**Kick-off: drawing robot for the control set**

Schools and families who own our construction kit want something to program that leaves a visible result. We need a programmable wheeled plotter robot: it drives over a sheet of paper and draws its path with a ballpoint pen. Plan for 50,000 a year and a factory cost of no more than €15, console excluded.

- **Kit:** children build it and take it apart by hand. Only electrical items and the pen may arrive closed. Our grid is 8 mm, bricks are 9.6 mm high and plates 3.2 mm. Studs are 4.8 mm across and 1.7 mm high. Brick holes are 4.9 mm, 5.8 mm above the base. Cross axles measure 4.7 mm with 1.8 mm arms.
- **Supply:** a table-top console replays timed commands on two reversible 9 V outputs, 0.7 A each, through twin leads with 1 mm cores. No way of plugging in may short an output.
- **Size while drawing:** within 130 x 130 mm and 180 mm high; 300 g at most.
- **Speed on paper:** 50 to 150 mm/s.
- **Corners:** where the drawing turns a sharp corner, the pen point strays by no more than 3 mm.
- **Pen:** presses with 0.8 to 1.5 N, lifts out by hand, and takes new ink without tools.
- **Abuse:** an unpowered wheel stays put. A child may force it with 0.16 N m, or knock the pen's top with 5 N, and nothing may break.
- **Surroundings:** indoors, damp rooms included. Nothing may leave oil on the paper. A blocked drive must not overheat (EN 62115).

We are a toy maker with a toolroom, press shop, moulding hall, printing, packing and an assembly line. Our suppliers cover castings, springs, extrusions, electronics, turned parts, rubber goods, motors and fasteners.

**Design reasoning**

**1. What the paper leaves for the tyres**

I aim for 260 g, or 2.55 N. The pen's 1.15 N pushes the robot up, so 1.4 N stays on the tyres. At a friction of 1.0, a 43.2 mm tyre slips at 0.7 N x 21.6 mm = 15 N mm. Dragging the pen takes about 0.2 x 1.15 N x 21.6 mm = 5 N mm for both wheels. Drawing is light work. The hard cases are a forced wheel (160 N mm) and a knock on the pen.

**2. The pen stands midway between two driven wheels**

Opposed wheels then turn the robot about its pen, and a corner stays sharp. A pen 40 mm behind the axle would draw a 63 mm arc in a quarter turn (40 x π/2). A steered car can't turn on the spot at all.

Two wheels need a prop. A smooth acetal peg hangs under each end, 40 mm from the axle and 0.6 mm above the paper, so both tyres bear. The frame can rock by 0.9°, which moves the point by 0.3 mm.

**3. Motors nose outward along the chassis**

A cased motor is 46 mm long with its output. Two of them in line with the wheels, a 16 mm gap for the pen and two 13 mm tyres make 134 mm, over the limit. I turn the motors a quarter turn and put them back to back, with the pen between. The drives repeat after half a turn, so one set of pieces serves both sides. The robot measures 112 mm over the worm shafts and 114 mm over the tyres.

**4. A belt, then a worm**

The bought 9 V can motor runs at 4,100 rpm unloaded.

- A worm alone, at 24:1, gives 171 rpm and 386 mm/s: too fast.
- Four 3:1 gear pairs give 81:1, but need more shafts and let a pushed wheel turn.
- A belt of 23.6/7.6 = 3.1:1 ahead of the worm gives 74.5:1, or 124 mm/s unloaded.

The worm's lead angle is 7°. Dry friction of 0.25 corresponds to 14°, so the wheel can't drive it.

Running dry keeps oil off the paper but costs efficiency; I estimate 0.15. The rated 4.5 N mm then gives 4.5 x 74.5 x 0.15 = 50 N mm at the wheel, three times what makes a tyre slip. The belt should slip at about 4.9 N mm, well below the motor's 8.5 N mm stall, so a blocked wheel doesn't stall the motor. A thermistor in the can covers a blocked motor.

Two belt strands pull the output with 2 x 0.85 = 1.7 N. The steel shaft runs on inside the acetal output to 1.4 mm past the belt's middle and takes that pull.

A forced wheel loads the gear with 160/12 = 13 N. In the axle's 1.8 mm arms the torsion is about 20 MPa, and at a tooth's root the bending is about the same. Bushes pass the worm's thrust to the bearing bricks.

The rim is driven by two pins from a hub. The 24 mm belt pulley already has a cross hole and a ring of pin holes, so the cost aim makes it the hub too and saves a mould.

**5. A stack of bricks that closes on the grid**

From wheel axle to worm shaft there are 3.8 + 3.2 + 3.2 + 5.8 = 16 mm: the gear's 12 mm pitch radius plus the worm's 4 mm. From the base beam's holes to the top beam's there are 32 mm, four pitches. Four upright beams therefore fit across the stack, pinned below and held by cross axles above. They stop the studs from working apart.

**6. Pressing and steadying the pen**

Weight alone would need at least 0.8 N, or 82 g, on the pen, over a quarter of the allowance. Two silicone bands do it instead. Each is 128 mm long on a 150 mm path. Four strands at an estimated 0.26 N, plus 0.12 N of pen weight, give 1.15 N. A clamp of two studded plates holds the bands at 118 mm, and moving it tunes the force.

The 4.7 mm stem runs in two holed plates. With these alone, a 5 N knock at 162 mm bends the stem with 5 x 133.4 = 667 N mm, or 77 MPa, above acetal's yield of about 65 MPa. A ring between two levers therefore guides the barrel higher up. The pen is now carried over 42 mm, and the stem sees about 27 MPa.

Off the paper, a cone on the nose lands on the upper plate's studs after 2 mm.

**7. Plugs that short in no quarter turn**

Each 2 x 2 plug has two contacts, whose feet touch opposite corners below. With metal on both rows of studs it would conduct in all four quarter turns. But a child could then short an output by stacking the plugs of both console leads, or by setting them side by side on one deck plug, each a stud aside, and driving them opposite ways. So the short leads' plugs have metal on just one stud for each contact, at opposite corners, and the console leads' plugs have none. Half a turn reverses the motor.

Short leads join plugs under the motors to plugs on the deck, so a child connects the console without opening the chassis. With both ends free, a short lead could join two outputs that are driven opposite ways. The plug under each motor is therefore cemented in, with a drop on the middle of each of its two plain studs, away from the contacts.

**8. Making 50,000 a year**

- **Bricks and plates:** ABS, injection moulded. Stud fits have 0.01 mm of interference a face, which calls for ground, hardened moulds. Twelve 1 x 2 bricks a robot make 600,000 a year and justify many cavities. Holes need side cores.
- **Axles, bushes, worm, pins:** acetal, which runs dry and hardly swells in damp air. They lie in the mould's parting; the threaded axle does too, so both halves draw off its thread.
- **Crown gear and nuts:** PA6. Each nut has just under one turn of thread, so its cores draw straight.
- **Contacts:** phosphor bronze strip, stamped, formed and nickel plated. The console leads' plugs need their own stamping, without tabs, and other inserts in the shell's mould.
- **Tyres:** pressed natural rubber.
- **Pen barrel:** extruded ABS tube, sawn and reamed.
- **Bought:** can motors, screws, belts, bands, refill.

**9. Assembly and service**

1. The factory closes motors and plugs, cements each short lead to its motor, sorts the motors into pairs and fills the pen.
2. Thread gear, half bushes and two base beams on each wheel axle, and press the group on the under plates.
3. Add end beams, pegs, guide plates and cross plates.
4. Seat the motors and lay their short leads; cover these with the floor plates.
5. Thread each worm shaft with its worm, bushes and bricks, and press it on.
6. Add the wall plates and the bricks on the motors, then the top beams with levers, ring and bands.
7. Push in the tie axles, fit the uprights, then deck and plugs.
8. Fit pulleys, belts and wheels. Clamp the two plates onto the pen, lower it and hook on the bands.

For new ink, unhook the bands, lift the pen, pull its cap and press on the refill's tail, which stands 1.4 mm out of the barrel. That frees the collar at the front, and fingers pull the refill out by it.

**10. Check against the brief**

- Size: met, 112 x 114 x 162 mm against 130 x 130 x 180 mm.
- Mass: 260 g estimated; to be tested.
- Speed: met at 9 V, 124 mm/s unloaded and 59 mm/s at the motor's rated load, within 50 to 150 mm/s.
- Corners: to be tested, at 2.5 to 2.7 mm if the errors below add up. Lost travel in one drive shifts the pen by about 1 mm, rocking and other play by about 0.7 mm. In a quarter turn each wheel rolls 50.5 x π/2 = 79 mm, so a 5% difference in speed would add 0.05 x 79 / 2 = 2 mm, or 3.7 mm in all. The assembly line therefore runs the closed motors and packs them in pairs that keep the two drives within 2%: 0.02 x 79 / 2 = 0.8 mm, or 2.5 mm in all; where the line doubles back, it is 0.02 x 50.5 = 1 mm, or 2.7 mm in all. Sorting adds cost, and belts and worms may spread the speeds again, so built robots have to be measured.
- Pen force: 1.0 to 1.15 N estimated; to be tested.
- Pen out and ink change by hand: to be tested; the cap should pull with about 13 N.
- Unpowered wheel stays put: met, 7° against 14°, apart from about 2 mm of play at the tyre. The thread alone holds as long as friction stays above 0.125. At 0.1, each newton of thrust turns the worm with about 0.1 N mm, but the bush's face resists with 0.34 N mm.
- Forced wheel: to be tested; about 20 MPa in axle and tooth.
- Knocked pen: to be tested. The levers hold by friction and could creep up to 4.2 mm outward; only their weight keeps them from swinging up about one axle. If they give way, the stem is back at 77 MPa. Before release, a half bush beside each lever on the guide axle must cut the creep to 0.4 mm, and a stop must hold the levers down.
- Supply: 9 V and 1 mm cores met; current not shown. The motor's nominal 0.7 A stall equals the limit, so its highest stall current on fresh cells has to be agreed with the supplier, or a weaker winding chosen.
- No shorts: met for one plug in all four positions; for several plugs, to be tested. Each wire of a short lead shows metal on one stud, a stud takes one foot, and the console leads' plugs show no metal, so no wire should join two of the console's feet. Plugs set one stud aside still have to be tried for shorts. The cement under the motors has to be tried by pulling: if it gives way, a short lead has two free ends and can short an output. A shorted lead can get hot in a child's hands, so the console has to limit that current. A plug set a quarter turn off doesn't run its motor. A spoilt short lead costs both motors, as they are matched.
- No oil: met by every bearing that we mould, as they run dry; the bought motor's own bushes are to be tested.
- Damp: to be tested. The PA6 gear may loosen on its axle; half bushes keep it in place.
- Blocked drive: to be tested to EN 62115, for heat in motor and belt with a wheel held, and with the rotor held.
- Kit sizes: met, with the brief's 8 mm grid, 9.6 and 3.2 mm heights, 4.8 x 1.7 mm studs, 4.9 mm holes at 5.8 mm, and 4.7 mm axles with 1.8 mm arms. Building by hand: to be tested, at 4 to 7 N a stud.
- Volume: not shown. Moulding and stamping suit 50,000 a year, but cavities, machine hours and the time to pair 100,000 motors have to be worked out.
- Cost: not costed; piece, mould and assembly costs have to be added up against the €15 before release. Shared moulds, repeated drives and dry bearings serve it.

Trade-offs I accept: without encoders, straight lines depend on matched motors. Gear backlash and shaft float lose about 2 mm of travel when a wheel reverses. The belt slips only 9% above rated load. Changing a short lead means taking bricks off and fitting a new pair of motors.

design.py (build123d, millimetres) builds the pieces and their assembly, and ends with product, the parts list, where each made piece names the folder of its shop programs. Its other words: bodies: what moves as one, the first standing still; joins: how the copies of a body hold; joints: a tree, each at 0 in the pose drawn; lifted: off the floor for this move; flexible: thin and springy; stops: copies that meet at the end of a range; couples: gears, screws, belts and cables; rolls: how it runs on the floor; springs: their two ends; cables: drawn only; order: each copy with the way it comes from, and how far; show: about six seconds of the product at work; comes_out: pulls right out; along: threaded on before the wire is fixed; in_place: wound, tied or threaded where it sits; yearly: how many are made in a year; spec: the ratings, loads, sizes and flows of such a product; lead: screwed in along its way; drives: what moves each axis; tools: tool points with their payload. Part 1 of 2:

FILE: design.py
"""Two-wheeled drawing robot, built from a kit of studded bricks, cross axles and two 9 V motors."""

import math

from build123d import *


# The building system: these sizes mate with every other piece of the kit.
# The moulds are hardened and ground: they hold 0.005 across studs and sockets, 0.02 on heights, holes, ribs and the contacts' seats, and 0.1 elsewhere.
PITCH = 8
BRICK_H = 9.6
PLATE_H = 3.2
SIDE_GAP = 0.1  # off each side face
STUD_D = 4.8
STUD_H = 1.7
STUD_BORE = 2.9  # hollow studs of the beams; 3.2 leaves too thin a wall
DIMPLE_D = 2.6  # cores a solid stud from below
SOCKET_H = 2  # depth of the room that takes the studs
GRIP = 0.01  # interference on each face that touches a stud: 4 to 7 N a stud, so that a child parts the bricks
PINCH = 0.045  # interference on ribs, barbs and jaws
HOLE_D = 4.9
HOLE_Z = 5.8
CBORE_D = 6.2
CBORE_H = 0.8
SLEEVE_D = 6.9  # wall round a beam's hole
TUBE_D = 6.7  # under a plate, and hollowed to the socket's size where a stud meets it: 6.5 all round doesn't fill
AXLE_D = 4.7  # runs in a beam's hole with 0.2 of play
AXLE_ARM = 1.8
SLIP_GAP = 0.05  # on each face of a cross hole or other slip fit
CROSS_RIB = 0.6  # two ribs in the hole grip the axle, so that a hand can push it through
AXLE_NOSE = 0.5  # tapers on the arms' tips and flanks
TOP_WALL = 1.2
EDGE_R = 0.15
LEAD_IN = 0.3
OVERLAP = 0.2  # where two features run into each other
DRAFT = 0.6
SLOPE = math.tan(math.radians(DRAFT))
SOCKET_WALL = (PITCH - STUD_D) / 2 - SIDE_GAP + GRIP
SOCKET_PIN_D = PITCH - STUD_D + 2 * GRIP
SOCKET_TUBE_D = PITCH * math.sqrt(2) - STUD_D + 2 * GRIP

# Bushes, pins, levers and nuts
BUSH_L = 7.8
BUSH_D = 7.5
BUSH_WAIST = 6.3
BUSH_FLANGE = 1.4
SLIT_W = 1
BUSH_SLIT_L = 4.4
HALF_L = 3.8  # half bush, lever and nut
HALF_BUSH_FLOOR = 6
PIN_D = 4.8
PIN_BORE = 3.2
PIN_L = 7.9  # from the middle of the collar
PIN_COLLAR_D = 6
PIN_LIP_D = 5.5
PIN_LIP_RAMP = 0.45  # 45 degrees each way, so that the pin also pulls out
PIN_SLIT_L = 6.9
LEVER_W = 7.4
LEVER_L = 3 * PITCH
LEVER_BOSS_D = 7
NUT_D = 7.2
NUT_RIBS = 20
NUT_FLUTE_D = 0.6
THREAD_PITCH = 1.058  # 3/16 in x 24, moulded all along the axle
THREAD_ROOT_D = 3.6
THREAD_PLAY = 0.1  # at the root, and between the flanks
NUT_WRAP = 350
NUT_RIDGE = Pos(0, 0, (HALF_L - THREAD_PITCH) / 2) * Rot(0, 0, (360 - NUT_WRAP) / 2)  # where that turn begins
PEG_D = 6.4
PEG_CLEAR = 0.6  # above the paper: the frame sinks 0.2 on its axles, and both tyres must still bear

# Belt and worm stages: 3.1 x 24 = 74.5 to 1
CORD_D = 1.6  # belts and pen bands
PULLEY_D = 24
PULLEY_W = 3.2
PULLEY_FLOOR = 22
GROOVE_R = 0.85
GROOVE_MOUTH = 1.9
RING_HOLES = 6  # in pulley and rim, one pitch from the axis
MODULE = 1
PRESSURE_ANGLE = 20
GEAR_TEETH = 24
GEAR_TIP_D = 25.3  # 1.65 deep in the worm: the contact ratio is 1.5, and 1.2 with the shafts pushed apart by all their play and scatter
GEAR_ROOT_D = 21.5
GEAR_TOOTH = 1.3  # thickness on the pitch circle
GEAR_FACE = 3.2
GEAR_RIM_D = 19
GEAR_WEB = 1.6
GEAR_HUB_D = 7
GEAR_HOLE_D = 3.2
GEAR_HOLE_R = 6.5
CROWN_R = 11
CROWN_H = 2
CROWN_L = 2.6
CROWN_W = 1.1
CROWN_TAPER = 7
WORM_L = 15.8
WORM_D = 10
WORM_PITCH_D = 8
WORM_ROOT_D = 6.4  # leaves the least wall that fills over the cross hole
WORM_TURNS = 4
WORM_THREAD = 1.5  # thickness on the pitch cylinder
WORM_LEAD = math.pi * MODULE

# Wheel
TYRE_D = 43.2
WHEEL_W = 13
TREAD_BLOCKS = 30
TREAD_DEPTH = 1.2
TREAD_GAP = 2
TYRE_STRETCH = 0.5  # on the radius: the tyre is moulded so much smaller than its seat
RIM_D = 30.4
RIM_BORES = (27.2, 24.8, 22)  # from the face inward
RIM_STEPS = (7.8, 6.5)
RIM_WEB = 2.4
RIM_WELL_D = 26  # takes the tyre's bead
RIM_WELL = (1.4, 5.4)
RIM_HUB_D = 7.6
RIM_HUB_H = 6.4
RIM_BOSS_D = (6.2, 6.8)
RIM_BOSS_H = 7.1
RIM_BLEND = 0.8  # between each boss and the dish
RIM_RIB = 1.2
RIM_RIB_H = 5.8

# Motor: a case of 5 x 4 pitches round a flat can, shaft toward +x
MOTOR_STUDS = (5, 4)
MOTOR_H = 2 * BRICK_H
MOTOR_AXIS_Z = 10.5  # also the seam of the case
CASE_WALL = 1.2
CASE_ROOF = 1
CASE_SOCKET_H = 1.8
CASE_MOUTH_D = 9.6
CASE_PEG_D = 2.3  # two pegs locate the halves
CASE_PEG_L = 2.4
CASE_PEG_Y = 13.5
CASE_PEG_POSTS = (4.6, 2.5)  # across, in base and cover
CASE_HOLE_D = 2.5  # for pegs and screws
CASE_SCREWS = (4 * PITCH, 3 * PITCH)  # apart; each is reached through the room of a corner stud
CASE_POST_R = 2.3
CASE_BOSS_D = 6.6
SCREW_D = 2.2  # tapping screw 2.2 x 13
SCREW_L = 13
SCREW_HEAD = (4.2, 1.8)
SCREW_RECESS = (2.2, 0.5, 1.2)
SCREW_POINT = (0.4, 1.8)
SCREW_SEAT_D = 4.6
SCREW_SEAT_Z = 4
SCREW_PILOT = (1.75, 7.3)
CRADLE_X = (-5, 5)
CAN_STOP_Y = 8.2
CAN_D = 20.1  # section and boss of the size 130, in a longer can
CAN_FLATS = 15.1
CAN_L = 30
CAN_CAP = 5
CAN_CAP_STEP = 1
CAN_EDGE_R = 0.9
CAN_FRONT = 14.4
CAN_BOSS_D = 6.1
CAN_BOSS_H = 1.6
CAN_TAB = (2.4, 0.4, 2)  # a terminal on each side of the brush cap
CAN_TAB_Y = 10.6  # its outer face
SHAFT_D = 1.5
SHAFT_PLAY = 0.02
SHAFT_L = 9  # it runs on inside the cross stub to 1.4 past the belt, and takes the belt's pull
SHAFT_KNURL = (1.58, 1.45, 12)  # over the crests, at the roots, teeth
OUTPUT_COLLAR_D = 6.4
OUTPUT_START = 16.5
OUTPUT_SHOULDER = 20.1  # keeps belt and pulley clear of the wall
OUTPUT_END = 26
CASE_FLOOR_Z = MOTOR_AXIS_Z - CAN_FLATS / 2
CASE_PLUG_X = -1.5 * PITCH  # middle of the plug under the motor

# Plug of 2 x 2 studs, its lead toward +x
PLUG_H = 2 * PLATE_H
PLUG_ROOF_Z = 5.4  # underside
PLUG_FLOOR = (SOCKET_H, 3.2)  # underside and top of the base's plate
PLUG_ROOM_X = PITCH - SIDE_GAP - SOCKET_WALL  # from the middle, at the underside
PLUG_ROOM_Y = 6.9
PLUG_POCKET = (7.15, 2.3, 1)  # from the middle, wide, high: leaves 0.1 behind the tip of a sprung foot
PLUG_WINDOW = (2.4, 2)  # two in each end take the base's barbs
PLUG_BARB = (0.35, 1.8, 0.3)  # out, wide, land
PLUG_RIB = 1.2
PLUG_POST = (1.8, 1.9, 4.6)  # across, x, y: stops on the roof, and carries a tab
CORE_D = 1  # each core of the twin lead
LEAD_Z = 4.2
LEAD_GAP = 0.7  # shell and base pinch the lead to this, so that a pull spares the teeth
LEAD_SLOT = 2.6
LEAD_SLOT_DRAFT = 2
LEAD_STUB = 8

# Contacts, placed from the middle of the plug; each is the one at -y, and its twin stands half a turn round.
# The two feet touch opposite corners. A short lead's plug has metal on one stud for each contact, also at opposite
# corners, and a console lead's plug has none. As long as the plug under each motor stays cemented in, no wire should
# join two feet of the console. Half a turn reverses the motor. Only the tabs on the studs show
STRIP_T = 0.2
STRIP_BEND_R = 0.4
STRIP_R = 0.1  # corners of the blank
STRIP_BACK_Y = (PITCH + STUD_D) / 2  # a tab's face is flush with its stud
STRIP_Y = STRIP_BACK_Y - STRIP_T
SPRUNG = 0.3  # a foot is pushed aside so far by its stud, and presses with 1 N
FOOT_X = (2.7, 4.6)
FOOT_FLARE = 40  # its tip stands 0.4 outside the stud's top edge and 0.1 outside the tab
FOOT_L = 0.4
FOOT_KICK = (1.75, 8)  # height and angle at which a plug's foot leans in
FOOT_KICK_L = (SPRUNG - STRIP_T) / math.sin(math.radians(FOOT_KICK[1]))
ARM_Z = (1.9, 3.8)  # the spring arm of a plug's contact lies level, over the studs
ARM_ROOT_X = -0.4  # left of this, shell and base clamp the strip
BAND_Z = (4.1, 4.7)  # leads to the tab
TAB_Z = (5.5, PLUG_H + STUD_H - LEAD_IN)
TAB_NECK = 0.9
TAB_WRAP = 100
TAB_WINDOW = (0.7, 107)  # wide, degrees round the stud
TOOTH_X = (-2.6, -0.6)  # a tongue under the roof ends in two teeth, which pierce one core as the base snaps in
TOOTH_TIP_Z = 3.65
TOOTH_HALF = (TOOTH_X[1] - TOOTH_X[0]) / 4
MOTOR_ARM_Z = (0.2, 2.1)
MOTOR_KNEE_Z = 0.95
MOTOR_ROOT_X = (-3.6, -2.5, 0.3)  # its end above the stud, its end beside the stud, start of the arm
FLANGE_Z = 2.6  # the flange of a motor's contact lies in a seat in the case's floor, staked on two pegs
FLANGE = (2.6, 7, 8.6, 9.3)  # its end in x; in y its inner edge, and its outer edge beside the screw's boss and beside the pegs
STAKES = ((-1.5, -8.15), (1.6, -8.15))
STAKE_D = 1.2
STAKE_HEAD = (1.8, 0.5)
TAG_W = 1.2  # rises from the flange to the can's terminal, and is soldered to it
TAG_Y = CAN_TAB_Y + SLIP_GAP
TAG_TOP = MOTOR_AXIS_Z + CAN_TAB[2] / 2
SPRING_WINDOW = (4.7, 5.8, 7.2)  # in the case's floor: its end in x, its sides in y

# Pen
PEN_D = 8.8
PEN_WALL = 1.2
PEN_TOP = 162
PEN_CAP_H = 4.4
PEN_SPIGOT_L = 8
PEN_SPIGOT_BORE = 4
PEN_SPIGOT_D = 6.4
NOSE_RINGS = ((0.3, 5), (6, 6.8))  # from, to: barbed rings that bite into the barrel
CAP_SPIGOT_D = 6.3
CAP_RIB = 0.8  # two ribs spring the barrel oval: a hand pulls the cap with about 13 N to change the refill
PEN_SEAT_D = 6.5  # reamed at both ends of the barrel
PEN_SEAT_L = 9
STEM_D = 4.7  # runs in the holes of two plates
STEM_TIP = (4.2, 5, 6)  # diameter at its end, height of its end, height where the taper begins: led by the refill's cone, it finds its hole from 1.5 aside
PEN_CONE = 30  # half angle under the collar, which leads the barrel into its guide
PEN_COLLAR_Z = 34
PEN_COLLAR_H = 1.5
PEN_DROP = 2  # until the cone lands on the studs of the upper guide plate
PEN_LIFT = 58  # drawn up by hand, until the tip has left the chassis
GUIDE_BORE = 9
GUIDE_D = 11.4
GUIDE_Z = (-4, 2)  # from the axles that carry it
GUIDE_FUNNEL = (0.7, 1.2)  # wide, deep
REFILL_D = 2.2
REFILL_L = 159
REFILL_POINT_D = 1.6
REFILL_BALL_D = 0.8
REFILL_CONE_L = 2
REFILL_COLLAR_H = 0.5  # the collar bears on the stem's end, and takes the paper's push and the blow of a pen that is let go
REFILL_SHANK = (2.4, 4)  # across, long: it goes into the nose from the front
REFILL_RIB = (0.6, 1.6)  # lead-in and length of two ribs in the nose's mouth, which take up the shank's scatter and hold it with about 20 N
REFILL_PLAY = 0.025  # on the shank's radius
REFILL_END_PLAY = 1  # under the cap; with the cap off, a push on its tail lifts the collar clear for the fingers

# Heights of the layers above the paper
AXLE_Z = TYRE_D / 2
BASE_Z = AXLE_Z - HOLE_Z
CROSS_Z = BASE_Z + BRICK_H
FLOOR_Z = CROSS_Z + PLATE_H
BEARING_Z = FLOOR_Z + PLATE_H
WORM_Z = BEARING_Z + HOLE_Z
SPACER_Z = BEARING_Z + BRICK_H
LINTEL_Z = SPACER_Z + PLATE_H
TOP_Z = LINTEL_Z + PLATE_H
TIE_Z = TOP_Z + HOLE_Z
DECK_Z = TOP_Z + BRICK_H
PLUG_Z = DECK_Z + PLATE_H
PEG_Z = BASE_Z - 3 * PLATE_H
CLAMP_Z = 118

# Places in plan, from the pen
INNER_Y = 1.5 * PITCH
END_BEAM_Y = 2.5 * PITCH
WORM_Y = 3 * PITCH
TOP_Y = 3.5 * PITCH
OUTER_Y = 4.5 * PITCH
SIDE_Y = 5 * PITCH
UPRIGHT_Y = 5.5 * PITCH
UPRIGHT_X = 4 * PITCH
END_X = 5 * PITCH
BEARING_X = (5.5 * PITCH, 2.5 * PITCH)
MOTOR_X = 3.5 * PITCH
MOTOR_PLUG_X = MOTOR_X + CASE_PLUG_X
WORM_SHAFT_X = 2 * PITCH
PULLEY_X = MOTOR_X + OUTPUT_SHOULDER + HALF_L / 2
WHEEL_AXLE_Y = 31
RIM_Y = 44
HUB_Y = RIM_Y - PULLEY_W / 2
LEVER_Y = PITCH + SIDE_GAP
BAND_Y = 14.5
JAW_Y = math.sqrt((PEN_D / 2) ** 2 - (PITCH / 2 - STUD_D / 2 + LEAD_IN) ** 2) + STUD_H + PLATE_H - PINCH

# The ways of the leads
CORE_R = CORE_D / 2
LEAD_BEND = 4.5
LEAD_Y = 35.5  # between wall and upright
LEAD_INNER_Y = 21
LEAD_OVER_Z = DECK_Z + 1.2
IN_PLUG = ((TOOTH_HALF, -sum(TOOTH_X) / 2), (PLUG_ROOM_X, 0))  # at the teeth and at the end wall: from the middle, stagger of the cores

UP = (Align.CENTER, Align.CENTER, Align.MIN)


def span(studs):
    return studs * PITCH - 2 * SIDE_GAP


def block(nx, ny, height):
    """The outside of a brick or plate, with draft and broken edges."""
    with BuildPart() as outside:
        with BuildSketch():
            Rectangle(span(nx), span(ny))
        extrude(amount=height, taper=DRAFT)
        fillet(outside.edges() - outside.edges().group_by(Axis.Z)[0], EDGE_R)
    return outside.part


def stud(bore=0):
    with BuildPart() as knob:
        Cylinder(STUD_D / 2, STUD_H, align=UP)
        chamfer(knob.edges().sort_by(Axis.Z)[-1], LEAD_IN)
        if bore:
            Cylinder(bore / 2, STUD_H, align=UP, mode=Mode.SUBTRACT)
    return knob.part


def ribbed_stud(hole):
    """A stud for a round hole. Its four ribs take up the hole's scatter, and a hand pulls it out with about 25 N"""
    body, crest = hole / 2 - SLIP_GAP, hole / 2 + PINCH
    with BuildPart() as knob:
        with BuildSketch():
            Rectangle(PITCH, CROSS_RIB)
            Rectangle(CROSS_RIB, PITCH)
            Circle(body)
        extrude(amount=STUD_H)
        revolve(outline([(0, 0), (crest, 0), (crest, STUD_H - LEAD_IN), (crest - LEAD_IN, STUD_H), (0, STUD_H)]), Axis.Z, mode=Mode.INTERSECT)
    return knob.part


def cross(play=SLIP_GAP):
    """The hole that slides on a cross axle and turns with it."""
    with BuildSketch() as section:
        Rectangle(2 * AXLE_D, AXLE_ARM + 2 * play)
        Rectangle(AXLE_ARM + 2 * play, 2 * AXLE_D)
        Circle(AXLE_D / 2 + play, mode=Mode.INTERSECT)
    return section.sketch


def ribbed_cross():
    """The hole that also holds its place along the axle."""
    with BuildSketch() as section:
        add(cross())
        with BuildSketch(mode=Mode.SUBTRACT):
            Rectangle(2 * AXLE_D, CROSS_RIB)
            Circle(AXLE_D / 2 - PINCH, mode=Mode.SUBTRACT)
    return section.sketch


def cross_bar(section, length, play, end_play, end_length):
    """A cross section along z, about the origin, whose ends taper from one play to the other."""
    with BuildPart() as bar:
        extrude(section, length / 2 - end_length, both=True)
        for end in (-1, 1):
            loft([Pos(0, 0, end * (length / 2 - end_length)) * cross(play), Pos(0, 0, end * length / 2) * cross(end_play)], ruled=True)
    return bar.part


def cross_hole(length, ribbed=True):
    """A cross hole with both mouths chamfered: with the axle's nose, they turn a piece into line from 15 degrees off."""
    return cross_bar(ribbed_cross() if ribbed else cross(), length, SLIP_GAP, SLIP_GAP + LEAD_IN, LEAD_IN)


def outline(points):
    """A half section (radius, height), to be revolved about z."""
    with BuildSketch(Plane.XZ) as section:
        with BuildLine():
            Polyline(*points, close=True)
        make_face()
    return section.sketch


def winding(section, lead, degrees=360):
    """A half section (radius, height), wound right-handed about z from the +x axis."""
    with BuildPart() as wound:
        with BuildLine() as turn:
            Helix(lead, lead * degrees / 360, section[0][0])
        sweep(outline(section), turn.wire(), is_frenet=True)
    return wound.part


def thread_section(play=0):
    """The 60 degree groove of the threaded axle or, less the play, the ridge of its nut."""
    radii = (THREAD_ROOT_D / 2 + play, AXLE_D / 2 + SLIP_GAP + play)
    inner, outer = (THREAD_PITCH / 8 + (r - THREAD_ROOT_D / 2) * math.tan(math.radians(30)) - play / 2 for r in radii)
    return [(radii[0], -inner), (radii[1], -outer), (radii[1], outer), (radii[0], inner)]


def plate(nx, ny, holes=False):
    with BuildPart() as piece:
        add(block(nx, ny, PLATE_H))
        Box(span(nx) - 2 * SOCKET_WALL, span(ny) - 2 * SOCKET_WALL, SOCKET_H, align=UP, mode=Mode.SUBTRACT)
        with Locations((0, 0, PLATE_H)), GridLocations(PITCH, PITCH, nx, ny):
            add(stud())
        with BuildSketch(Plane.XY.offset(SOCKET_H)), GridLocations(PITCH, PITCH, nx, ny):
            Circle(DIMPLE_D / 2)
        extrude(amount=STUD_H, taper=2 * DRAFT, mode=Mode.SUBTRACT)
        with BuildSketch():  # pins or tubes that grip the studs below
            with GridLocations(PITCH, PITCH, nx - 1, 1):
                Circle((SLEEVE_D if holes else SOCKET_PIN_D if ny == 1 else TUBE_D) / 2)
                if ny > 1:
                    Circle(STUD_D / 2 - GRIP, mode=Mode.SUBTRACT)
            if ny > 1:
                with GridLocations(PITCH, PITCH, nx, ny):
                    Circle(STUD_D / 2 - GRIP, mode=Mode.SUBTRACT)
        extrude(amount=SOCKET_H)
        if holes:
            with Locations((0, 0, PLATE_H)), GridLocations(PITCH, PITCH, nx - 1, 1):
                CounterSinkHole(HOLE_D / 2, HOLE_D / 2 + LEAD_IN, counter_sink_angle=90)
    return piece.part


def beam(n):
    with BuildPart() as room:  # what the core takes out from below
        with BuildSketch():
            Rectangle(span(n) - 2 * SOCKET_WALL, span(1) - 2 * SOCKET_WALL)
        extrude(amount=SOCKET_H)
        extrude(room.faces().sort_by(Axis.Z)[-1], BRICK_H - TOP_WALL - SOCKET_H, taper=DRAFT)
        with BuildSketch(Plane.XZ), Locations((0, HOLE_Z)), GridLocations(PITCH, PITCH, n - 1, 1):
            Circle(SLEEVE_D / 2)
            Trapezoid(SLEEVE_D + 2 * SLOPE * (BRICK_H - HOLE_Z), BRICK_H - HOLE_Z, 90 - DRAFT, rotation=180, align=(Align.CENTER, Align.MAX))
        extrude(amount=PITCH / 2, both=True, mode=Mode.SUBTRACT)
        with GridLocations(PITCH, PITCH, n - 1, 1):
            Cylinder(SOCKET_PIN_D / 2, HOLE_Z, align=UP, mode=Mode.SUBTRACT)
    with BuildPart() as piece:
        add(block(n, 1, BRICK_H))
        add(room.part, mode=Mode.SUBTRACT)
        with Locations((0, 0, BRICK_H)), GridLocations(PITCH, PITCH, n, 1):
            add(stud(STUD_BORE))
        for side in (-1, 1):
            face = Plane((0, side * span(1) / 2, HOLE_Z), x_dir=(1, 0, 0), z_dir=(0, side, 0))
            with Locations(face), GridLocations(PITCH, PITCH, n - 1, 1):
                CounterBoreHole(HOLE_D / 2, CBORE_D / 2, CBORE_H, span(1) / 2)
    return piece.part


def axle(n):
    return cross_bar(cross(0), span(n), 0, -LEAD_IN, AXLE_NOSE)


def make_beam_1x12():
    return beam(12)


def make_beam_1x10():
    return beam(10)


def make_beam_1x6():
    return beam(6)


def make_beam_1x4():
    return beam(4)


def make_beam_1x2():
    return beam(2)


def make_plate_2x10():
    return plate(10, 2)


def make_plate_2x8():
    return plate(8, 2)


def make_plate_2x4():
    return plate(4, 2)


def make_plate_2x2():
    return plate(2, 2)


def make_plate_1x8():
    return plate(8, 1)


def make_plate_1x4():
    return plate(4, 1)


def make_plate_1x2():
    return plate(2, 1)


def make_holed_plate():
    return plate(4, 2, holes=True)


def make_axle_12():
    return axle(12)


def make_axle_10():
    return axle(10)


def make_axle_6():
    return axle(6)


def make_threaded_axle():
    """At mid length its groove faces +x."""
    groove = Pos(0, 0, THREAD_PITCH / 8) * Rot(0, 0, 45) * winding(thread_section(), THREAD_PITCH)  # each turn begins between two arms
    turns = math.ceil(span(4) / 2 / THREAD_PITCH)
    with BuildPart() as piece:
        add(axle(4))
        with Locations(*[(0, 0, k * THREAD_PITCH) for k in range(-turns, turns)]):
            add(groove, mode=Mode.SUBTRACT)
    return piece.part


def make_bush():
    with BuildPart() as piece:
        Cylinder(BUSH_WAIST / 2, BUSH_L)
        with Locations(*[(0, 0, end * (BUSH_L - BUSH_FLANGE) / 2) for end in (-1, 1)]):
            Cylinder(BUSH_D / 2, BUSH_FLANGE)
        with Locations((0, 0, BUSH_L / 2 - BUSH_FLANGE)), GridLocations(PITCH, PITCH, 2, 2):
            Cylinder(STUD_D / 2, BUSH_FLANGE, align=UP, mode=Mode.SUBTRACT)  # this flange fits between four studs
        add(cross_hole(BUSH_L), mode=Mode.SUBTRACT)
        Box(SLIT_W, BUSH_D, BUSH_SLIT_L, mode=Mode.SUBTRACT)  # lets the waist spring
    return piece.part


def sheave(diameter, floor, width):
    """A disc with a cross hole, grooved for the round belt."""
    centre = floor / 2 + GROOVE_R
    with BuildPart() as piece:
        Cylinder(diameter / 2, width)
        chamfer(piece.edges().filter_by(GeomType.CIRCLE), EDGE_R)
        with BuildSketch(Plane.XZ):
            with BuildLine():
                arc = CenterArc((centre, 0), GROOVE_R, 120, 120)
                Polyline(arc @ 1, (diameter / 2, -GROOVE_MOUTH / 2), (diameter, -GROOVE_MOUTH / 2), (diameter, GROOVE_MOUTH / 2), (diameter / 2, GROOVE_MOUTH / 2), arc @ 0)
            make_face()
        revolve(axis=Axis.Z, mode=Mode.SUBTRACT)
        add(cross_hole(width), mode=Mode.SUBTRACT)
    return piece.part


def make_half_bush():
    return sheave(BUSH_D, HALF_BUSH_FLOOR, HALF_L)


def make_pulley():
    with BuildPart() as piece:
        add(sheave(PULLEY_D, PULLEY_FLOOR, PULLEY_W))
        with PolarLocations(PITCH, RING_HOLES):
            Hole(HOLE_D / 2)
    return piece.part


def pin_end():
    """Collar, shank and two lips that snap into a beam's hole. The lips fade out toward the slit, so that closed they are round."""
    foot = PIN_D / 2 - PIN_LIP_RAMP
    with BuildPart() as lip:
        revolve(outline([(0, PIN_L - 2 * PIN_LIP_RAMP), (foot, PIN_L - 2 * PIN_LIP_RAMP), (PIN_D / 2, PIN_L - PIN_LIP_RAMP), (foot, PIN_L), (0, PIN_L)]), Axis.Z)
    with BuildPart() as piece:
        Cylinder(PIN_COLLAR_D / 2, CBORE_H, align=UP)
        Cylinder(PIN_D / 2, PIN_L, align=UP)
        with GridLocations(PIN_LIP_D - PIN_D, 1, 2, 1):
            add(lip.part)
        Hole(PIN_BORE / 2)
        with Locations((0, 0, PIN_L - PIN_SLIT_L)):
            Box(SLIT_W, PIN_COLLAR_D, PIN_SLIT_L, align=UP, mode=Mode.SUBTRACT)
    return piece.part


def make_pin():
    with BuildPart() as piece:
        add(pin_end())
        mirror(about=Plane.XY)
    return piece.part


def make_half_pin():
    with BuildPart() as piece:
        add(pin_end())
        add(ribbed_stud(HOLE_D), rotation=(180, 0, 0))
        Hole(PIN_BORE / 2)
    return piece.part


def make_balance_peg():
    length = PEG_Z - PEG_CLEAR
    with BuildPart() as piece:
        with BuildSketch(Plane.XZ):
            with BuildLine():
                dome = CenterArc((0, PEG_D / 2 - length), PEG_D / 2, -90, 90)
                Polyline(dome @ 1, (PEG_D / 2, 0), (0, 0), dome @ 0)
            make_face()
        revolve(axis=Axis.Z)
        add(ribbed_stud(STUD_D - 2 * GRIP))
        with BuildSketch(Plane.XY.offset(STUD_H)):
            Circle(DIMPLE_D / 2)
        extrude(amount=-length, taper=DRAFT, mode=Mode.SUBTRACT)
    return piece.part


def make_nut():
    with BuildPart() as piece:
        with BuildSketch():
            Circle(NUT_D / 2)
            with PolarLocations(NUT_D / 2, NUT_RIBS, start_angle=180 / NUT_RIBS):
                Circle(NUT_FLUTE_D / 2, mode=Mode.SUBTRACT)
        extrude(amount=HALF_L)
        Hole(AXLE_D / 2 + SLIP_GAP)
        chamfer([edge for edge in piece.edges().filter_by(GeomType.CIRCLE) if edge.is_closed], LEAD_IN)
        with Locations(NUT_RIDGE):
            add(winding(thread_section(THREAD_PLAY), THREAD_PITCH, NUT_WRAP))
    return piece.part


def make_lever():
    with BuildPart() as piece:
        with BuildSketch(Plane.XY.offset(HALF_L / 2)):
            SlotCenterToCenter(LEVER_L, LEVER_W)
        extrude(amount=HALF_L / 2, both=True, taper=DRAFT)
        with BuildSketch(Plane.XY.offset(HALF_L)), Locations((-LEVER_L / 2, 0)):
            Circle(LEVER_BOSS_D / 2)
        extrude(amount=BUSH_L - HALF_L, taper=DRAFT)
        with Locations((-PITCH / 2, 0, HALF_L / 2), (LEVER_L / 2, 0, HALF_L / 2)):  # the first keys the guide axle
            add(cross_hole(HALF_L), mode=Mode.SUBTRACT)
        with Locations((-LEVER_L / 2, 0, BUSH_L / 2)):
            add(cross_hole(BUSH_L), mode=Mode.SUBTRACT)
        with Locations((PITCH / 2, 0)):
            Hole(HOLE_D / 2)
    return piece.part


def make_pen_guide():
    """A ring for the barrel between two rails. The rails slide on the inner arms of the two cross axles, and their skirts stand between the motors."""
    low, high = GUIDE_Z
    bore, (wide, deep) = GUIDE_BORE / 2, GUIDE_FUNNEL
    groove, lip, skirt = PITCH - AXLE_D / 2 - SLIP_GAP, PITCH - AXLE_ARM / 2 - SLIP_GAP, PITCH + SIDE_GAP
    arm, under = AXLE_ARM / 2 + SLIP_GAP, -AXLE_D / 2 - SIDE_GAP
    with BuildPart() as piece:
        with Locations((0, 0, low)):
            Cylinder(GUIDE_D / 2, high - low, align=UP)
        extrude(outline([(bore + SIDE_GAP, low), (skirt - LEAD_IN, low), (skirt, low + LEAD_IN), (skirt, under), (lip, under), (lip, high), (bore + SIDE_GAP, high)]), LEVER_Y - SIDE_GAP, both=True)
        mirror(about=Plane.YZ)
        with GridLocations(2 * PITCH, 1, 2, 1):
            Box(2 * (PITCH - groove), 2 * LEVER_Y, 2 * arm, mode=Mode.SUBTRACT)
        revolve(outline([(0, low), (bore + LEAD_IN, low), (bore, low + LEAD_IN), (bore, high - deep), (bore + wide, high), (0, high)]), Axis.Z, mode=Mode.SUBTRACT)
    return piece.part


def make_worm():
    """One right-hand start with blunt ends; at mid length its crest faces -x."""
    flank = math.tan(math.radians(PRESSURE_ANGLE))
    radii = (WORM_ROOT_D / 2 - OVERLAP, WORM_D / 2)
    foot, crest = (WORM_THREAD / 2 - (r - WORM_PITCH_D / 2) * flank for r in radii)
    turn = winding([(radii[0], -foot), (radii[1], -crest), (radii[1], crest), (radii[0], foot)], WORM_LEAD)
    with BuildPart() as piece:
        Cylinder(WORM_ROOT_D / 2, WORM_L, rotation=(0, 0, 45))
        for k in range(WORM_TURNS):
            with Locations(Pos(0, 0, (k - WORM_TURNS / 2) * WORM_LEAD) * Rot(0, 0, 180)):
                add(turn)
        add(cross_hole(WORM_L, ribbed=False), mode=Mode.SUBTRACT)
    return piece.part


def gear_tooth():
    """One involute tooth on the +x axis."""
    pitch_r = MODULE * GEAR_TEETH / 2
    base_r = pitch_r * math.cos(math.radians(PRESSURE_ANGLE))

    def involute(r):
        angle = math.acos(min(base_r / r, 1))
        return math.tan(angle) - angle

    radii = [base_r + (GEAR_TIP_D / 2 - base_r) * k / 4 for k in range(5)]
    angles = [GEAR_TOOTH / 2 / pitch_r + involute(pitch_r) - involute(r) for r in radii]
    upper = [(r * math.cos(a), r * math.sin(a)) for r, a in zip(radii, angles)]
    lower = [(x, -y) for x, y in upper]
    foot = GEAR_ROOT_D / 2 - OVERLAP
    with BuildSketch() as tooth:
        with BuildLine():
            Spline(*lower)
            ThreePointArc(lower[-1], (GEAR_TIP_D / 2, 0), upper[-1])
            Spline(*upper)
            Polyline(upper[0], (foot, upper[0][1]), (foot, lower[0][1]), lower[0])
        make_face()
    return tooth.sketch


def make_crown_gear():
    with BuildPart() as piece:
        with BuildSketch():
            Circle(GEAR_ROOT_D / 2)
            with PolarLocations(0, GEAR_TEETH):
                add(gear_tooth())
            Circle(GEAR_RIM_D / 2, mode=Mode.SUBTRACT)
        extrude(amount=GEAR_FACE / 2, both=True)
        with BuildSketch(Plane.XY.offset(GEAR_FACE / 2)), PolarLocations(CROWN_R, GEAR_TEETH):
            Rectangle(CROWN_L, CROWN_W)
        extrude(amount=CROWN_H, taper=CROWN_TAPER)
        Cylinder(GEAR_RIM_D / 2 + OVERLAP, GEAR_WEB)
        with BuildSketch():
            Circle(GEAR_HUB_D / 2)
        extrude(amount=BUSH_L / 2, both=True, taper=DRAFT)
        add(cross_hole(BUSH_L), mode=Mode.SUBTRACT)
        with PolarLocations(GEAR_HOLE_R, 4, start_angle=45):
            Hole(GEAR_HOLE_D / 2)
    return piece.part


def make_rim():
    """Its back lies on z = 0. It is driven through two half pins in the ring of holes."""
    wide, middle, narrow = (d / 2 for d in RIM_BORES)
    high, low = RIM_STEPS
    top, foot = (d / 2 for d in RIM_BOSS_D)
    with BuildPart() as dish:
        with BuildSketch(Plane.XY.offset(low)) as star:
            Circle(narrow)
            with PolarLocations(PITCH, RING_HOLES):
                Circle(foot + SLIP_GAP, mode=Mode.SUBTRACT)
            fillet([corner for corner in star.vertices() if math.hypot(corner.X, corner.Y) > narrow - OVERLAP], RIM_BLEND)
        extrude(amount=RIM_WEB - low)
        draft(dish.faces().filter_by(GeomType.CYLINDER), Plane.XY.offset(low), -DRAFT)
    with BuildPart() as boss:
        revolve(outline([(0, low), (foot, low), (top, RIM_BOSS_H), (0, RIM_BOSS_H)]), Axis.Z)
    with BuildPart() as piece:
        revolve(outline([(0, 0), (RIM_D / 2, 0), (RIM_D / 2, RIM_WELL[0]), (RIM_WELL_D / 2, RIM_WELL[0]), (RIM_WELL_D / 2, RIM_WELL[1]), (RIM_D / 2, RIM_WELL[1]),
                         (RIM_D / 2, WHEEL_W - LEAD_IN), (RIM_D / 2 - LEAD_IN, WHEEL_W), (wide, WHEEL_W), (wide - SLOPE * (WHEEL_W - high), high), (middle, high),
                         (narrow + OVERLAP, low), (0, low)]), Axis.Z)
        add(dish.part, mode=Mode.SUBTRACT)
        with PolarLocations(PITCH, RING_HOLES):
            add(boss.part)
        with BuildSketch(Plane.XY.offset(RIM_HUB_H)):
            Circle(RIM_HUB_D / 2)
        extrude(amount=RIM_WEB - RIM_HUB_H, taper=-DRAFT)
        with BuildSketch(Plane.XY.offset(RIM_RIB_H)), PolarLocations(PITCH / 2, RING_HOLES):
            Rectangle(PITCH / 3, RIM_RIB)
        extrude(amount=RIM_WEB - RIM_RIB_H, taper=-DRAFT)
        with BuildSketch(Plane.XY.offset(RIM_BOSS_H)):
            Circle(HOLE_D / 2)
            with PolarLocations(PITCH, RING_HOLES):
                Circle(HOLE_D / 2)
        extrude(amount=-RIM_BOSS_H, taper=-DRAFT, mode=Mode.SUBTRACT)
        with BuildSketch(), PolarLocations(PITCH, RING_HOLES):
            Circle(CBORE_D / 2)
        extrude(amount=CBORE_H + SIDE_GAP, taper=DRAFT, mode=Mode.SUBTRACT)
    return piece.part


def make_tyre():
    """Its bore is drawn as moulded, before it is stretched on the rim."""
    mouth, seat, bead = RIM_D / 2, RIM_D / 2 - TYRE_STRETCH, RIM_WELL_D / 2 - TYRE_STRETCH
    low, high = RIM_WELL[0] + SIDE_GAP, RIM_WELL[1] - SIDE_GAP
    with BuildPart() as piece:
        revolve(outline([(mouth, 0), (TYRE_D / 2, 0), (TYRE_D / 2, WHEEL_W), (mouth, WHEEL_W), (seat, WHEEL_W - 2 * TYRE_STRETCH),
                         (seat, high), (bead, high), (bead, low), (seat, low), (seat, 2 * TYRE_STRETCH)]), Axis.Z)
        for row in (0, 1):  # two rows of blocks, half a block apart
            with BuildSketch(Plane.XY.offset(row * WHEEL_W / 2)), PolarLocations(TYRE_D / 2, TREAD_BLOCKS, start_angle=row * 180 / TREAD_BLOCKS):
                Rectangle(2 * TREAD_DEPTH, TREAD_GAP)
            extrude(amount=WHEEL_W / 2, mode=Mode.SUBTRACT)
    return piece.part


def loop(d1, d2, distance):
    """A round cord stretched about two pulleys; d1 and d2 at the cord's middle."""
    a = math.asin((d1 - d2) / 2 / distance)
    top1, top2 = (d1 / 2 * math.sin(a), d1 / 2 * math.cos(a)), (distance + d2 / 2 * math.sin(a), d2 / 2 * math.cos(a))
    with BuildPart() as piece:
        with BuildLine() as middle:
            Line(top1, top2)
            ThreePointArc(top2, (distance + d2 / 2, 0), (top2[0], -top2[1]))
            Line((top2[0], -top2[1]), (top1[0], -top1[1]))
            ThreePointArc((top1[0], -top1[1]), (-d1 / 2, 0), top1)
        with BuildSketch(Plane(origin=(*top1, 0), z_dir=(math.cos(a), -math.sin(a), 0))):
            Circle(CORD_D / 2)
        sweep(path=middle.wire())
    return piece.part


BELT_RUN = Vector(0, -WORM_Y, WORM_Z - FLOOR_Z - MOTOR_AXIS_Z)
BAND_RUN = Vector(PITCH, 0, TIE_Z - CLAMP_Z)


def make_belt():
    return loop(HALF_BUSH_FLOOR + CORD_D, PULLEY_FLOOR + CORD_D, BELT_RUN.length)


def make_pen_band():
    return loop(PIN_D + CORD_D, AXLE_D + CORD_D, BAND_RUN.length)


def can_section(x, less=0):
    """The flat can's outline across the motor at x, so much less across."""
    with BuildSketch(Plane((x, 0, MOTOR_AXIS_Z), x_dir=(0, 1, 0), z_dir=(1, 0, 0))) as section:
        Circle((CAN_D - less) / 2)
        Rectangle(2 * CAN_D, CAN_FLATS - less, mode=Mode.INTERSECT)
    return section.sketch


def case_half(way, height, depth, post):
    """Walls, cradles and posts of one half of the motor case, from the seam up (1) or down (-1)."""
    length, width = (span(n) for n in MOTOR_STUDS)
    seam = Plane.XY.offset(MOTOR_AXIS_Z)
    with BuildPart() as room:
        with BuildSketch(seam):
            Rectangle(length - 2 * CASE_WALL, width - 2 * CASE_WALL)
        extrude(amount=way * depth, taper=DRAFT)
        with BuildSketch(seam):
            with Locations(*[(x, 0) for x in (*CRADLE_X, CAN_FRONT + SIDE_GAP + CASE_WALL / 2)]):
                Rectangle(CASE_WALL, width)
            with Locations((CAN_FRONT - CAN_L - SIDE_GAP - CASE_WALL / 2, 0)), GridLocations(1, width, 1, 2):
                Rectangle(CASE_WALL, width - 2 * CAN_STOP_Y)  # stops behind the can
        extrude(amount=way * depth, taper=-DRAFT, mode=Mode.SUBTRACT)
        with BuildSketch(seam):
            with GridLocations(*(apart + 2 * CASE_POST_R for apart in CASE_SCREWS), 2, 2):  # posts of the screws fill the corners
                RectangleRounded(4 * CASE_POST_R, 4 * CASE_POST_R, CASE_POST_R)
            with GridLocations(1, 2 * CASE_PEG_Y + post, 1, 2):
                Rectangle(post, 2 * post)
        extrude(amount=way * depth, taper=-DRAFT, mode=Mode.SUBTRACT)
    with BuildPart() as piece:
        with BuildSketch(seam):
            RectangleRounded(length, width, 2 * EDGE_R)
        extrude(amount=way * height, taper=DRAFT)
        add(room.part, mode=Mode.SUBTRACT)
        extrude(can_section(CAN_FRONT, less=2 * PINCH), CAN_CAP - CAN_L, mode=Mode.SUBTRACT)  # the cradles pinch the can
        with Locations(Plane((CAN_FRONT, 0, MOTOR_AXIS_Z), z_dir=(1, 0, 0))):
            Cylinder(CAN_BOSS_D / 2 + SIDE_GAP / 2, 2 * CAN_BOSS_H, mode=Mode.SUBTRACT)
        with Locations(Plane((length / 2, 0, MOTOR_AXIS_Z), z_dir=(1, 0, 0))):
            Cylinder(CASE_MOUTH_D / 2, 3 * CASE_WALL, mode=Mode.SUBTRACT)
    return piece.part


def under_motor():
    """The places of the motor's two contacts."""
    return [Pos(CASE_PLUG_X, 0, 0) * Rot(0, 0, turn) for turn in (0, 180)]


def stakes():
    """The pegs that hold both contacts, as they are once upset."""
    head_d, head_h = STAKE_HEAD
    top = FLANGE_Z + STRIP_T
    with BuildPart() as one:
        revolve(outline([(0, FLANGE_Z), (STAKE_D / 2, FLANGE_Z), (STAKE_D / 2, top), (head_d / 2, top), (head_d / 2, top + head_h), (0, top + head_h)]), Axis.Z)
    with BuildPart() as pegs:
        with Locations(*under_motor()), Locations(*STAKES):
            add(one.part)
    return pegs.part


def spring_windows():
    """Where the arms of the motor's contacts hang through its floor."""
    end, inner, outer = SPRING_WINDOW
    start = MOTOR_ROOT_X[0] - SIDE_GAP
    with BuildPart() as windows:
        with BuildSketch(Plane.XY.offset(CASE_FLOOR_Z)), Locations(*under_motor()), Locations((start, -outer)):
            Rectangle(end - start, outer - inner, align=Align.MIN)
        extrude(amount=CASE_SOCKET_H - CASE_FLOOR_Z, taper=DRAFT)
    return windows.part


def make_motor_base():
    nx, ny = MOTOR_STUDS
    with BuildSketch() as seat:
        add(blank(flange_outline(SPRING_WINDOW[1], TAG_Y + STRIP_T)))
        offset(amount=SIDE_GAP, kind=Kind.INTERSECTION)
    with BuildPart() as piece:
        add(case_half(-1, MOTOR_AXIS_Z, MOTOR_AXIS_Z - CASE_FLOOR_Z, CASE_PEG_POSTS[0]))
        with Locations((0, 0, CASE_FLOOR_Z)), GridLocations(*CASE_SCREWS, 2, 2):
            Cylinder(CASE_BOSS_D / 2, SCREW_SEAT_Z + CASE_WALL - CASE_FLOOR_Z, align=UP)
        with BuildSketch():
            Rectangle(span(nx) - 2 * SOCKET_WALL, span(ny) - 2 * SOCKET_WALL)
            with GridLocations(PITCH, PITCH, nx - 1, ny - 1):
                Circle(SOCKET_TUBE_D / 2, mode=Mode.SUBTRACT)
                Circle(SOCKET_TUBE_D / 2 - CASE_ROOF)
            with Locations(*under_motor()):  # two tubes are solid under the pegs, and cut back for the contacts
                with Locations((0, -PITCH)):
                    Circle(SOCKET_TUBE_D / 2, mode=Mode.SUBTRACT)
                with Locations((0, -SPRING_WINDOW[2])):
                    Rectangle(SLEEVE_D, SLEEVE_D / 2, align=(Align.CENTER, Align.MIN))
        extrude(amount=CASE_SOCKET_H, mode=Mode.SUBTRACT)
        add(spring_windows(), mode=Mode.SUBTRACT)
        with BuildSketch(Plane.XY.offset(FLANGE_Z)), Locations(*under_motor()):
            add(seat.sketch)
        extrude(amount=SCREW_SEAT_Z + CASE_WALL - FLANGE_Z, mode=Mode.SUBTRACT)
        add(stakes())
        with BuildSketch(), GridLocations(*CASE_SCREWS, 2, 2):
            Circle(SCREW_SEAT_D / 2)
        extrude(amount=SCREW_SEAT_Z, taper=2 * DRAFT, mode=Mode.SUBTRACT)
        with BuildSketch(Plane.XY.offset(MOTOR_AXIS_Z)):
            with GridLocations(*CASE_SCREWS, 2, 2):
                Circle(CASE_HOLE_D / 2)
            with GridLocations(1, 2 * CASE_PEG_Y, 1, 2):
                Circle(CASE_HOLE_D / 2)
        extrude(amount=CASE_FLOOR_Z - MOTOR_AXIS_Z, taper=DRAFT, mode=Mode.SUBTRACT)
    return piece.part


def make_motor_cover():
    nx, ny = MOTOR_STUDS
    shrunk = 2 * (MOTOR_H - MOTOR_AXIS_Z) * SLOPE
    strip_at = (-PITCH / 2, 0)
    with BuildPart() as piece:
        add(case_half(1, MOTOR_H - MOTOR_AXIS_Z, MOTOR_H - CASE_ROOF - MOTOR_AXIS_Z, CASE_PEG_POSTS[1]))
        with BuildSketch(Plane.XY.offset(MOTOR_H)), Locations(strip_at):  # raised strip along the middle
            Rectangle(span(nx - 1) - shrunk, span(2))
        extrude(amount=PLATE_H, taper=DRAFT)
        with BuildSketch(Plane.XY.offset(MOTOR_H - CASE_ROOF)):
            with Locations(strip_at):
                Rectangle(span(nx - 1) - shrunk - 2 * CASE_WALL - SIDE_GAP, span(2) - 2 * CASE_WALL)
            with Locations(*[(x, 0) for x in CRADLE_X]):
                Rectangle(CASE_WALL + shrunk, span(2), mode=Mode.SUBTRACT)
        extrude(amount=PLATE_H, taper=DRAFT, mode=Mode.SUBTRACT)
        with Locations((0, 0, MOTOR_H)), GridLocations(PITCH, (ny - 1) * PITCH, nx, 2):
            add(stud())
        with Locations(((nx - 1) * PITCH / 2, 0, MOTOR_H)), GridLocations(PITCH, PITCH, 1, 2):
            add(stud())
        with Locations((*strip_at, MOTOR_H + PLATE_H)), GridLocations(PITCH, PITCH, nx - 1, 2):
            add(stud())
        with BuildSketch(Plane.XY.offset(MOTOR_AXIS_Z)), GridLocations(*CASE_SCREWS, 2, 2):
            Circle(SCREW_PILOT[0] / 2)
        extrude(amount=SCREW_PILOT[1], taper=DRAFT, mode=Mode.SUBTRACT)
        with BuildSketch(Plane.XY.offset(MOTOR_AXIS_Z)), GridLocations(1, 2 * CASE_PEG_Y, 1, 2):
            Circle(CASE_PEG_D / 2)
        extrude(amount=-CASE_PEG_L, taper=DRAFT)
        chamfer(piece.edges().group_by(Axis.Z)[0], LEAD_IN)
    return piece.part


def make_case_screw():
    head_d, head_h = SCREW_HEAD
    across, blade, deep = SCREW_RECESS
    with BuildPart() as piece:
        revolve(outline([(0, head_h), (head_d / 3, head_h), (head_d / 2, head_h / 2), (head_d / 2, 0), (SCREW_D / 2, 0),
                         (SCREW_D / 2, SCREW_POINT[1] - SCREW_L), (SCREW_POINT[0] / 2, -SCREW_L), (0, -SCREW_L)]), Axis.Z)
        with Locations((0, 0, head_h - deep)), PolarLocations(0, 2, angular_range=180):
            Box(across, blade, deep, align=UP, mode=Mode.SUBTRACT)
    return piece.part


def make_can_motor():
    rear, (long, thick, high) = CAN_FRONT - CAN_L, CAN_TAB
    with BuildPart() as piece:
        extrude(can_section(CAN_FRONT), CAN_CAP - CAN_L)
        fillet(piece.faces().sort_by(Axis.X)[-1].edges(), CAN_EDGE_R)
        extrude(can_section(rear, less=CAN_CAP_STEP), CAN_CAP)  # brush cap
        with Locations(Plane((CAN_FRONT, 0, MOTOR_AXIS_Z), z_dir=(1, 0, 0))):
            Cylinder(CAN_BOSS_D / 2, CAN_BOSS_H, align=UP)
            Cylinder(SHAFT_D / 2 + SHAFT_PLAY, CAN_L, mode=Mode.SUBTRACT)
        with Locations(Plane((rear, 0, MOTOR_AXIS_Z), z_dir=(-1, 0, 0))):
            Cylinder(CAN_BOSS_D / 2, CAN_BOSS_H, align=UP)
        with Locations((CASE_PLUG_X, 0, MOTOR_AXIS_Z)):  # the terminals leave the cap's sides and turn forward
            with GridLocations(1, 2 * CAN_TAB_Y - thick, 1, 2):
                Box(long, thick, high)
            with Locations(((thick - long) / 2, 0)):
                Box(thick, 2 * CAN_TAB_Y, high)
    return piece.part


def make_motor_shaft():
    """Along z from the can's front."""
    crests, roots, teeth = SHAFT_KNURL
    start, end = OUTPUT_START + LEAD_IN - CAN_FRONT, OUTPUT_SHOULDER - CAN_FRONT
    with BuildPart() as piece:
        with Locations((0, 0, SIDE_GAP - CAN_L / 2)):
            Cylinder(SHAFT_D / 2, CAN_L / 2 - SIDE_GAP + SHAFT_L, align=UP)
        chamfer(piece.edges().sort_by(Axis.Z)[-1], LEAD_IN)
        with BuildSketch(Plane.XY.offset(start)):
            Polygon(*[Vector((roots if k % 2 else crests) / 2, 0).rotate(Axis.Z, k * 180 / teeth) for k in range(2 * teeth)], align=None)
        extrude(amount=end - start)
    return piece.part


def make_motor_output():
    """A cross stub that is pressed on the can's shaft; the knurl bites into its collar."""
    collar = OUTPUT_SHOULDER - OUTPUT_START
    bore, depth = SHAFT_D / 2, CAN_FRONT + SHAFT_L - OUTPUT_START
    with BuildPart() as piece:
        with Locations((0, 0, OUTPUT_END - OUTPUT_START - span(2) / 2)):
            add(axle(2))
        split(bisect_by=Plane.XY.offset(collar))
        Cylinder(OUTPUT_COLLAR_D / 2, collar, align=UP)
        revolve(outline([(0, 0), (bore + LEAD_IN, 0), (bore, LEAD_IN), (bore, depth), (0, depth)]), Axis.Z, mode=Mode.SUBTRACT)
    return piece.part


def blank(corners):
    """A flat stretch of a contact: corners (x, y), or (x, y, radius)."""
    with BuildSketch() as flat:
        Polygon(*[corner[:2] for corner in corners], align=None)
        for x, y, *radius in corners:
            if radius:
                fillet(flat.vertices().sort_by_distance((x, y, 0))[0], *radius)
    return flat.sketch


def formed(across, start, heading, *moves):
    """A bent stretch of a contact between two values of x. From start (y, z) its middle runs straight and bends in turn: mm, degrees, mm and so on."""
    with BuildPart() as stretch:
        with BuildSketch(Plane.YZ.offset(across[0])):
            with BuildLine():
                at, way = Vector(start), Vector(heading)
                for k, move in enumerate(moves):
                    edge = JernArc(at, way, STRIP_BEND_R + STRIP_T / 2, move) if k % 2 else Line(at, at + way * move)
                    at, way = edge @ 1, edge % 1
            trace(line_width=STRIP_T)
        extrude(amount=across[1] - across[0], dir=(1, 0, 0))
    return stretch.part


def flange_outline(root, tag):
    """The flange of a motor's contact in plan, between its two bends."""
    start, _, arm = MOTOR_ROOT_X
    end, inner, narrow, wide = FLANGE
    half = TAG_W / 2
    return [(start, -root), (start, -narrow), (STAKES[0][0] - STAKE_D / 2, -wide), (-half, -wide), (-half, -tag), (half, -tag), (half, -wide),
            (STAKES[1][0] + STAKE_D / 4, -wide), (end, -narrow), (end, -inner), (arm, -inner), (arm, -root)]


def motor_arm_outline(top):
    """Root and spring arm of a motor's contact, up to the flange's bend: corners (x, z)."""
    start, beside, arm = MOTOR_ROOT_X
    low, high = MOTOR_ARM_Z
    knee = MOTOR_KNEE_Z + STRIP_T
    return [(start, top), (start, ARM_Z[0]), (beside, ARM_Z[0]), (beside, low), (arm, low), (FOOT_X[0], knee), (FOOT_X[1], knee), (FOOT_X[1], high), (arm, high), (arm, top)]

def make_motor_contact():
    """Drawn free, so that its foot stands into the stud that it presses. The staked flange takes the spring's load, not the solder."""
    middle, bend = STRIP_BACK_Y - SPRUNG + STRIP_T / 2, STRIP_BEND_R + STRIP_T / 2
    level = FLANGE_Z + STRIP_T / 2
    tag = TAG_Y + STRIP_T / 2 - bend - STRIP_T
    with BuildPart() as piece:
        extrude(Plane.XZ.offset(middle) * blank(motor_arm_outline(level - bend - STRIP_T / 4)), STRIP_T / 2, both=True)
        add(formed(FOOT_X, (-middle, MOTOR_KNEE_Z + STRIP_T), (0, -1), STRIP_T, -FOOT_FLARE, FOOT_L))
        add(formed(MOTOR_ROOT_X[::2], (-middle, level - bend - STRIP_T / 4), (0, 1), STRIP_T / 4, 90))
        extrude(Plane.XY.offset(level) * blank(flange_outline(middle + bend, tag)), STRIP_T / 2, both=True)
        add(formed((-TAG_W / 2, TAG_W / 2), (-tag, level), (-1, 0), STRIP_T, -90, TAG_TOP - level - bend))
        with Locations(*STAKES):
            Hole(STAKE_D / 2)
    return piece.part


def plug_arm_outline(tab):
    """Root, spring arm, band and the neck of the tab of a plug's contact: corners (x, z). Without a tab, the band reaches from end wall to end wall and keeps the contact in place."""
    left, right, top = -PITCH / 2, PITCH / 2, TAB_Z[1]
    reach = PLUG_ROOM_X - SIDE_GAP
    arm = [(left, ARM_Z[0]), (FOOT_X[1], ARM_Z[0]), (FOOT_X[1], ARM_Z[1]), (ARM_ROOT_X, ARM_Z[1], STRIP_R), (ARM_ROOT_X, BAND_Z[0], STRIP_R)]
    if tab:
        return [*arm, (right + TAB_NECK, BAND_Z[0]), (right + TAB_NECK, top), (right, top), (right, BAND_Z[1]), (left, BAND_Z[1])]
    return [*arm, (reach, BAND_Z[0]), (reach, BAND_Z[1]), (-reach, BAND_Z[1]), (-reach, BAND_Z[0]), (left, BAND_Z[0])]


def teeth_outline():
    """The two piercing teeth, below their bend: corners (x, z)."""
    (start, end), top, step = TOOTH_X, PLUG_ROOF_Z - STRIP_BEND_R - STRIP_T, TOOTH_HALF
    return [(start, top), (start, top - STRIP_T), (start + step, TOOTH_TIP_Z, STRIP_R), (start + 2 * step, top - STRIP_T, STRIP_R), (end - step, TOOTH_TIP_Z, STRIP_R), (end, top - STRIP_T), (end, top)]


def round_stud(width, low, high, wrap):
    """A piece of a ring that lies in the flank of a stud at the origin, from -y round to -x."""
    inner = STUD_D / 2 - STRIP_T
    with BuildPart() as ring:
        revolve(Rot(0, 0, 270 - wrap) * outline([(inner, low), (inner + width, low), (inner + width, high), (inner, high)]), Axis.Z, wrap)
    return ring.part


def make_plug_contact(tab=True):
    """Drawn free, so that its foot stands into the stud that it presses."""
    middle, bend = STRIP_Y + STRIP_T / 2, STRIP_BEND_R + STRIP_T / 2
    kick_z, kick = FOOT_KICK
    with BuildPart() as piece:
        extrude(Plane.XZ.offset(middle) * blank(plug_arm_outline(tab)), STRIP_T / 2, both=True)
        add(formed(FOOT_X, (-middle, ARM_Z[0]), (0, -1), ARM_Z[0] - kick_z, kick, FOOT_KICK_L, -kick - FOOT_FLARE, FOOT_L))
        add(formed(TOOTH_X, (-middle, BAND_Z[1]), (0, 1), PLUG_ROOF_Z - STRIP_T / 2 - bend - BAND_Z[1], -90, middle - CORE_R - 2 * bend, -90))
        extrude(Plane.XZ.offset(CORE_R) * blank(teeth_outline()), STRIP_T / 2, both=True)
        if tab:
            with Locations((PITCH / 2, -PITCH / 2)):
                add(round_stud(STRIP_T, *TAB_Z, TAB_WRAP))
    return piece.part


def make_console_plug_contact():
    return make_plug_contact(tab=False)


def make_plug_shell(tabs=True):
    low = PLUG_FLOOR[0]
    wide, wrap = TAB_WINDOW
    pocket_y, pocket_w, pocket_h = PLUG_POCKET
    with BuildPart() as window:  # through the roof and into a stud's flank, for a tab and its neck
        add(round_stud(wide, PLUG_ROOF_Z, 2 * PLUG_H, wrap))
        with Locations((0, STRIP_T - STUD_D / 2, PLUG_ROOF_Z)):
            Box(TAB_NECK + SIDE_GAP, wide, PLUG_H, align=(Align.MIN, Align.MAX, Align.MIN))
    with BuildPart() as piece:
        add(block(2, 2, PLUG_H))
        with Locations((0, 0, PLUG_H)), GridLocations(PITCH, PITCH, 2, 2):
            add(stud())
        Box(2 * PLUG_ROOM_X, 2 * PLUG_ROOM_Y, low, align=UP, mode=Mode.SUBTRACT)
        with BuildSketch(Plane.XY.offset(low)):
            Rectangle(2 * PLUG_ROOM_X, 2 * PLUG_ROOM_Y)
        extrude(amount=PLUG_ROOF_Z - low, taper=DRAFT, mode=Mode.SUBTRACT)
        with PolarLocations(0, 2):
            with Locations((sum(FOOT_X) / 2, -pocket_y)):
                Box(pocket_w, CASE_ROOF, pocket_h, align=(Align.CENTER, Align.MIN, Align.MIN), mode=Mode.SUBTRACT)
            with Locations((ARM_ROOT_X, -STRIP_BACK_Y, low)):  # a pad backs the root of each contact
                Box(PITCH / 2 + ARM_ROOT_X, CASE_ROOF, PLUG_ROOF_Z - low, align=(Align.MAX, Align.MAX, Align.MIN))
            if tabs:
                with Locations((PITCH / 2, -PITCH / 2)):
                    add(window.part, mode=Mode.SUBTRACT)
        with BuildSketch(Plane.YZ):  # way for the lead
            Trapezoid(LEAD_SLOT, LEAD_Z + LEAD_GAP / 2, 90 - LEAD_SLOT_DRAFT, align=(Align.CENTER, Align.MIN))
        extrude(amount=PITCH, mode=Mode.SUBTRACT)
        with Locations((0, 0, low - SLIP_GAP)), GridLocations(1, PITCH, 1, 2):
            Box(2 * PITCH, *PLUG_WINDOW, align=UP, mode=Mode.SUBTRACT)
    return piece.part


def make_console_plug_shell():
    return make_plug_shell(tabs=False)
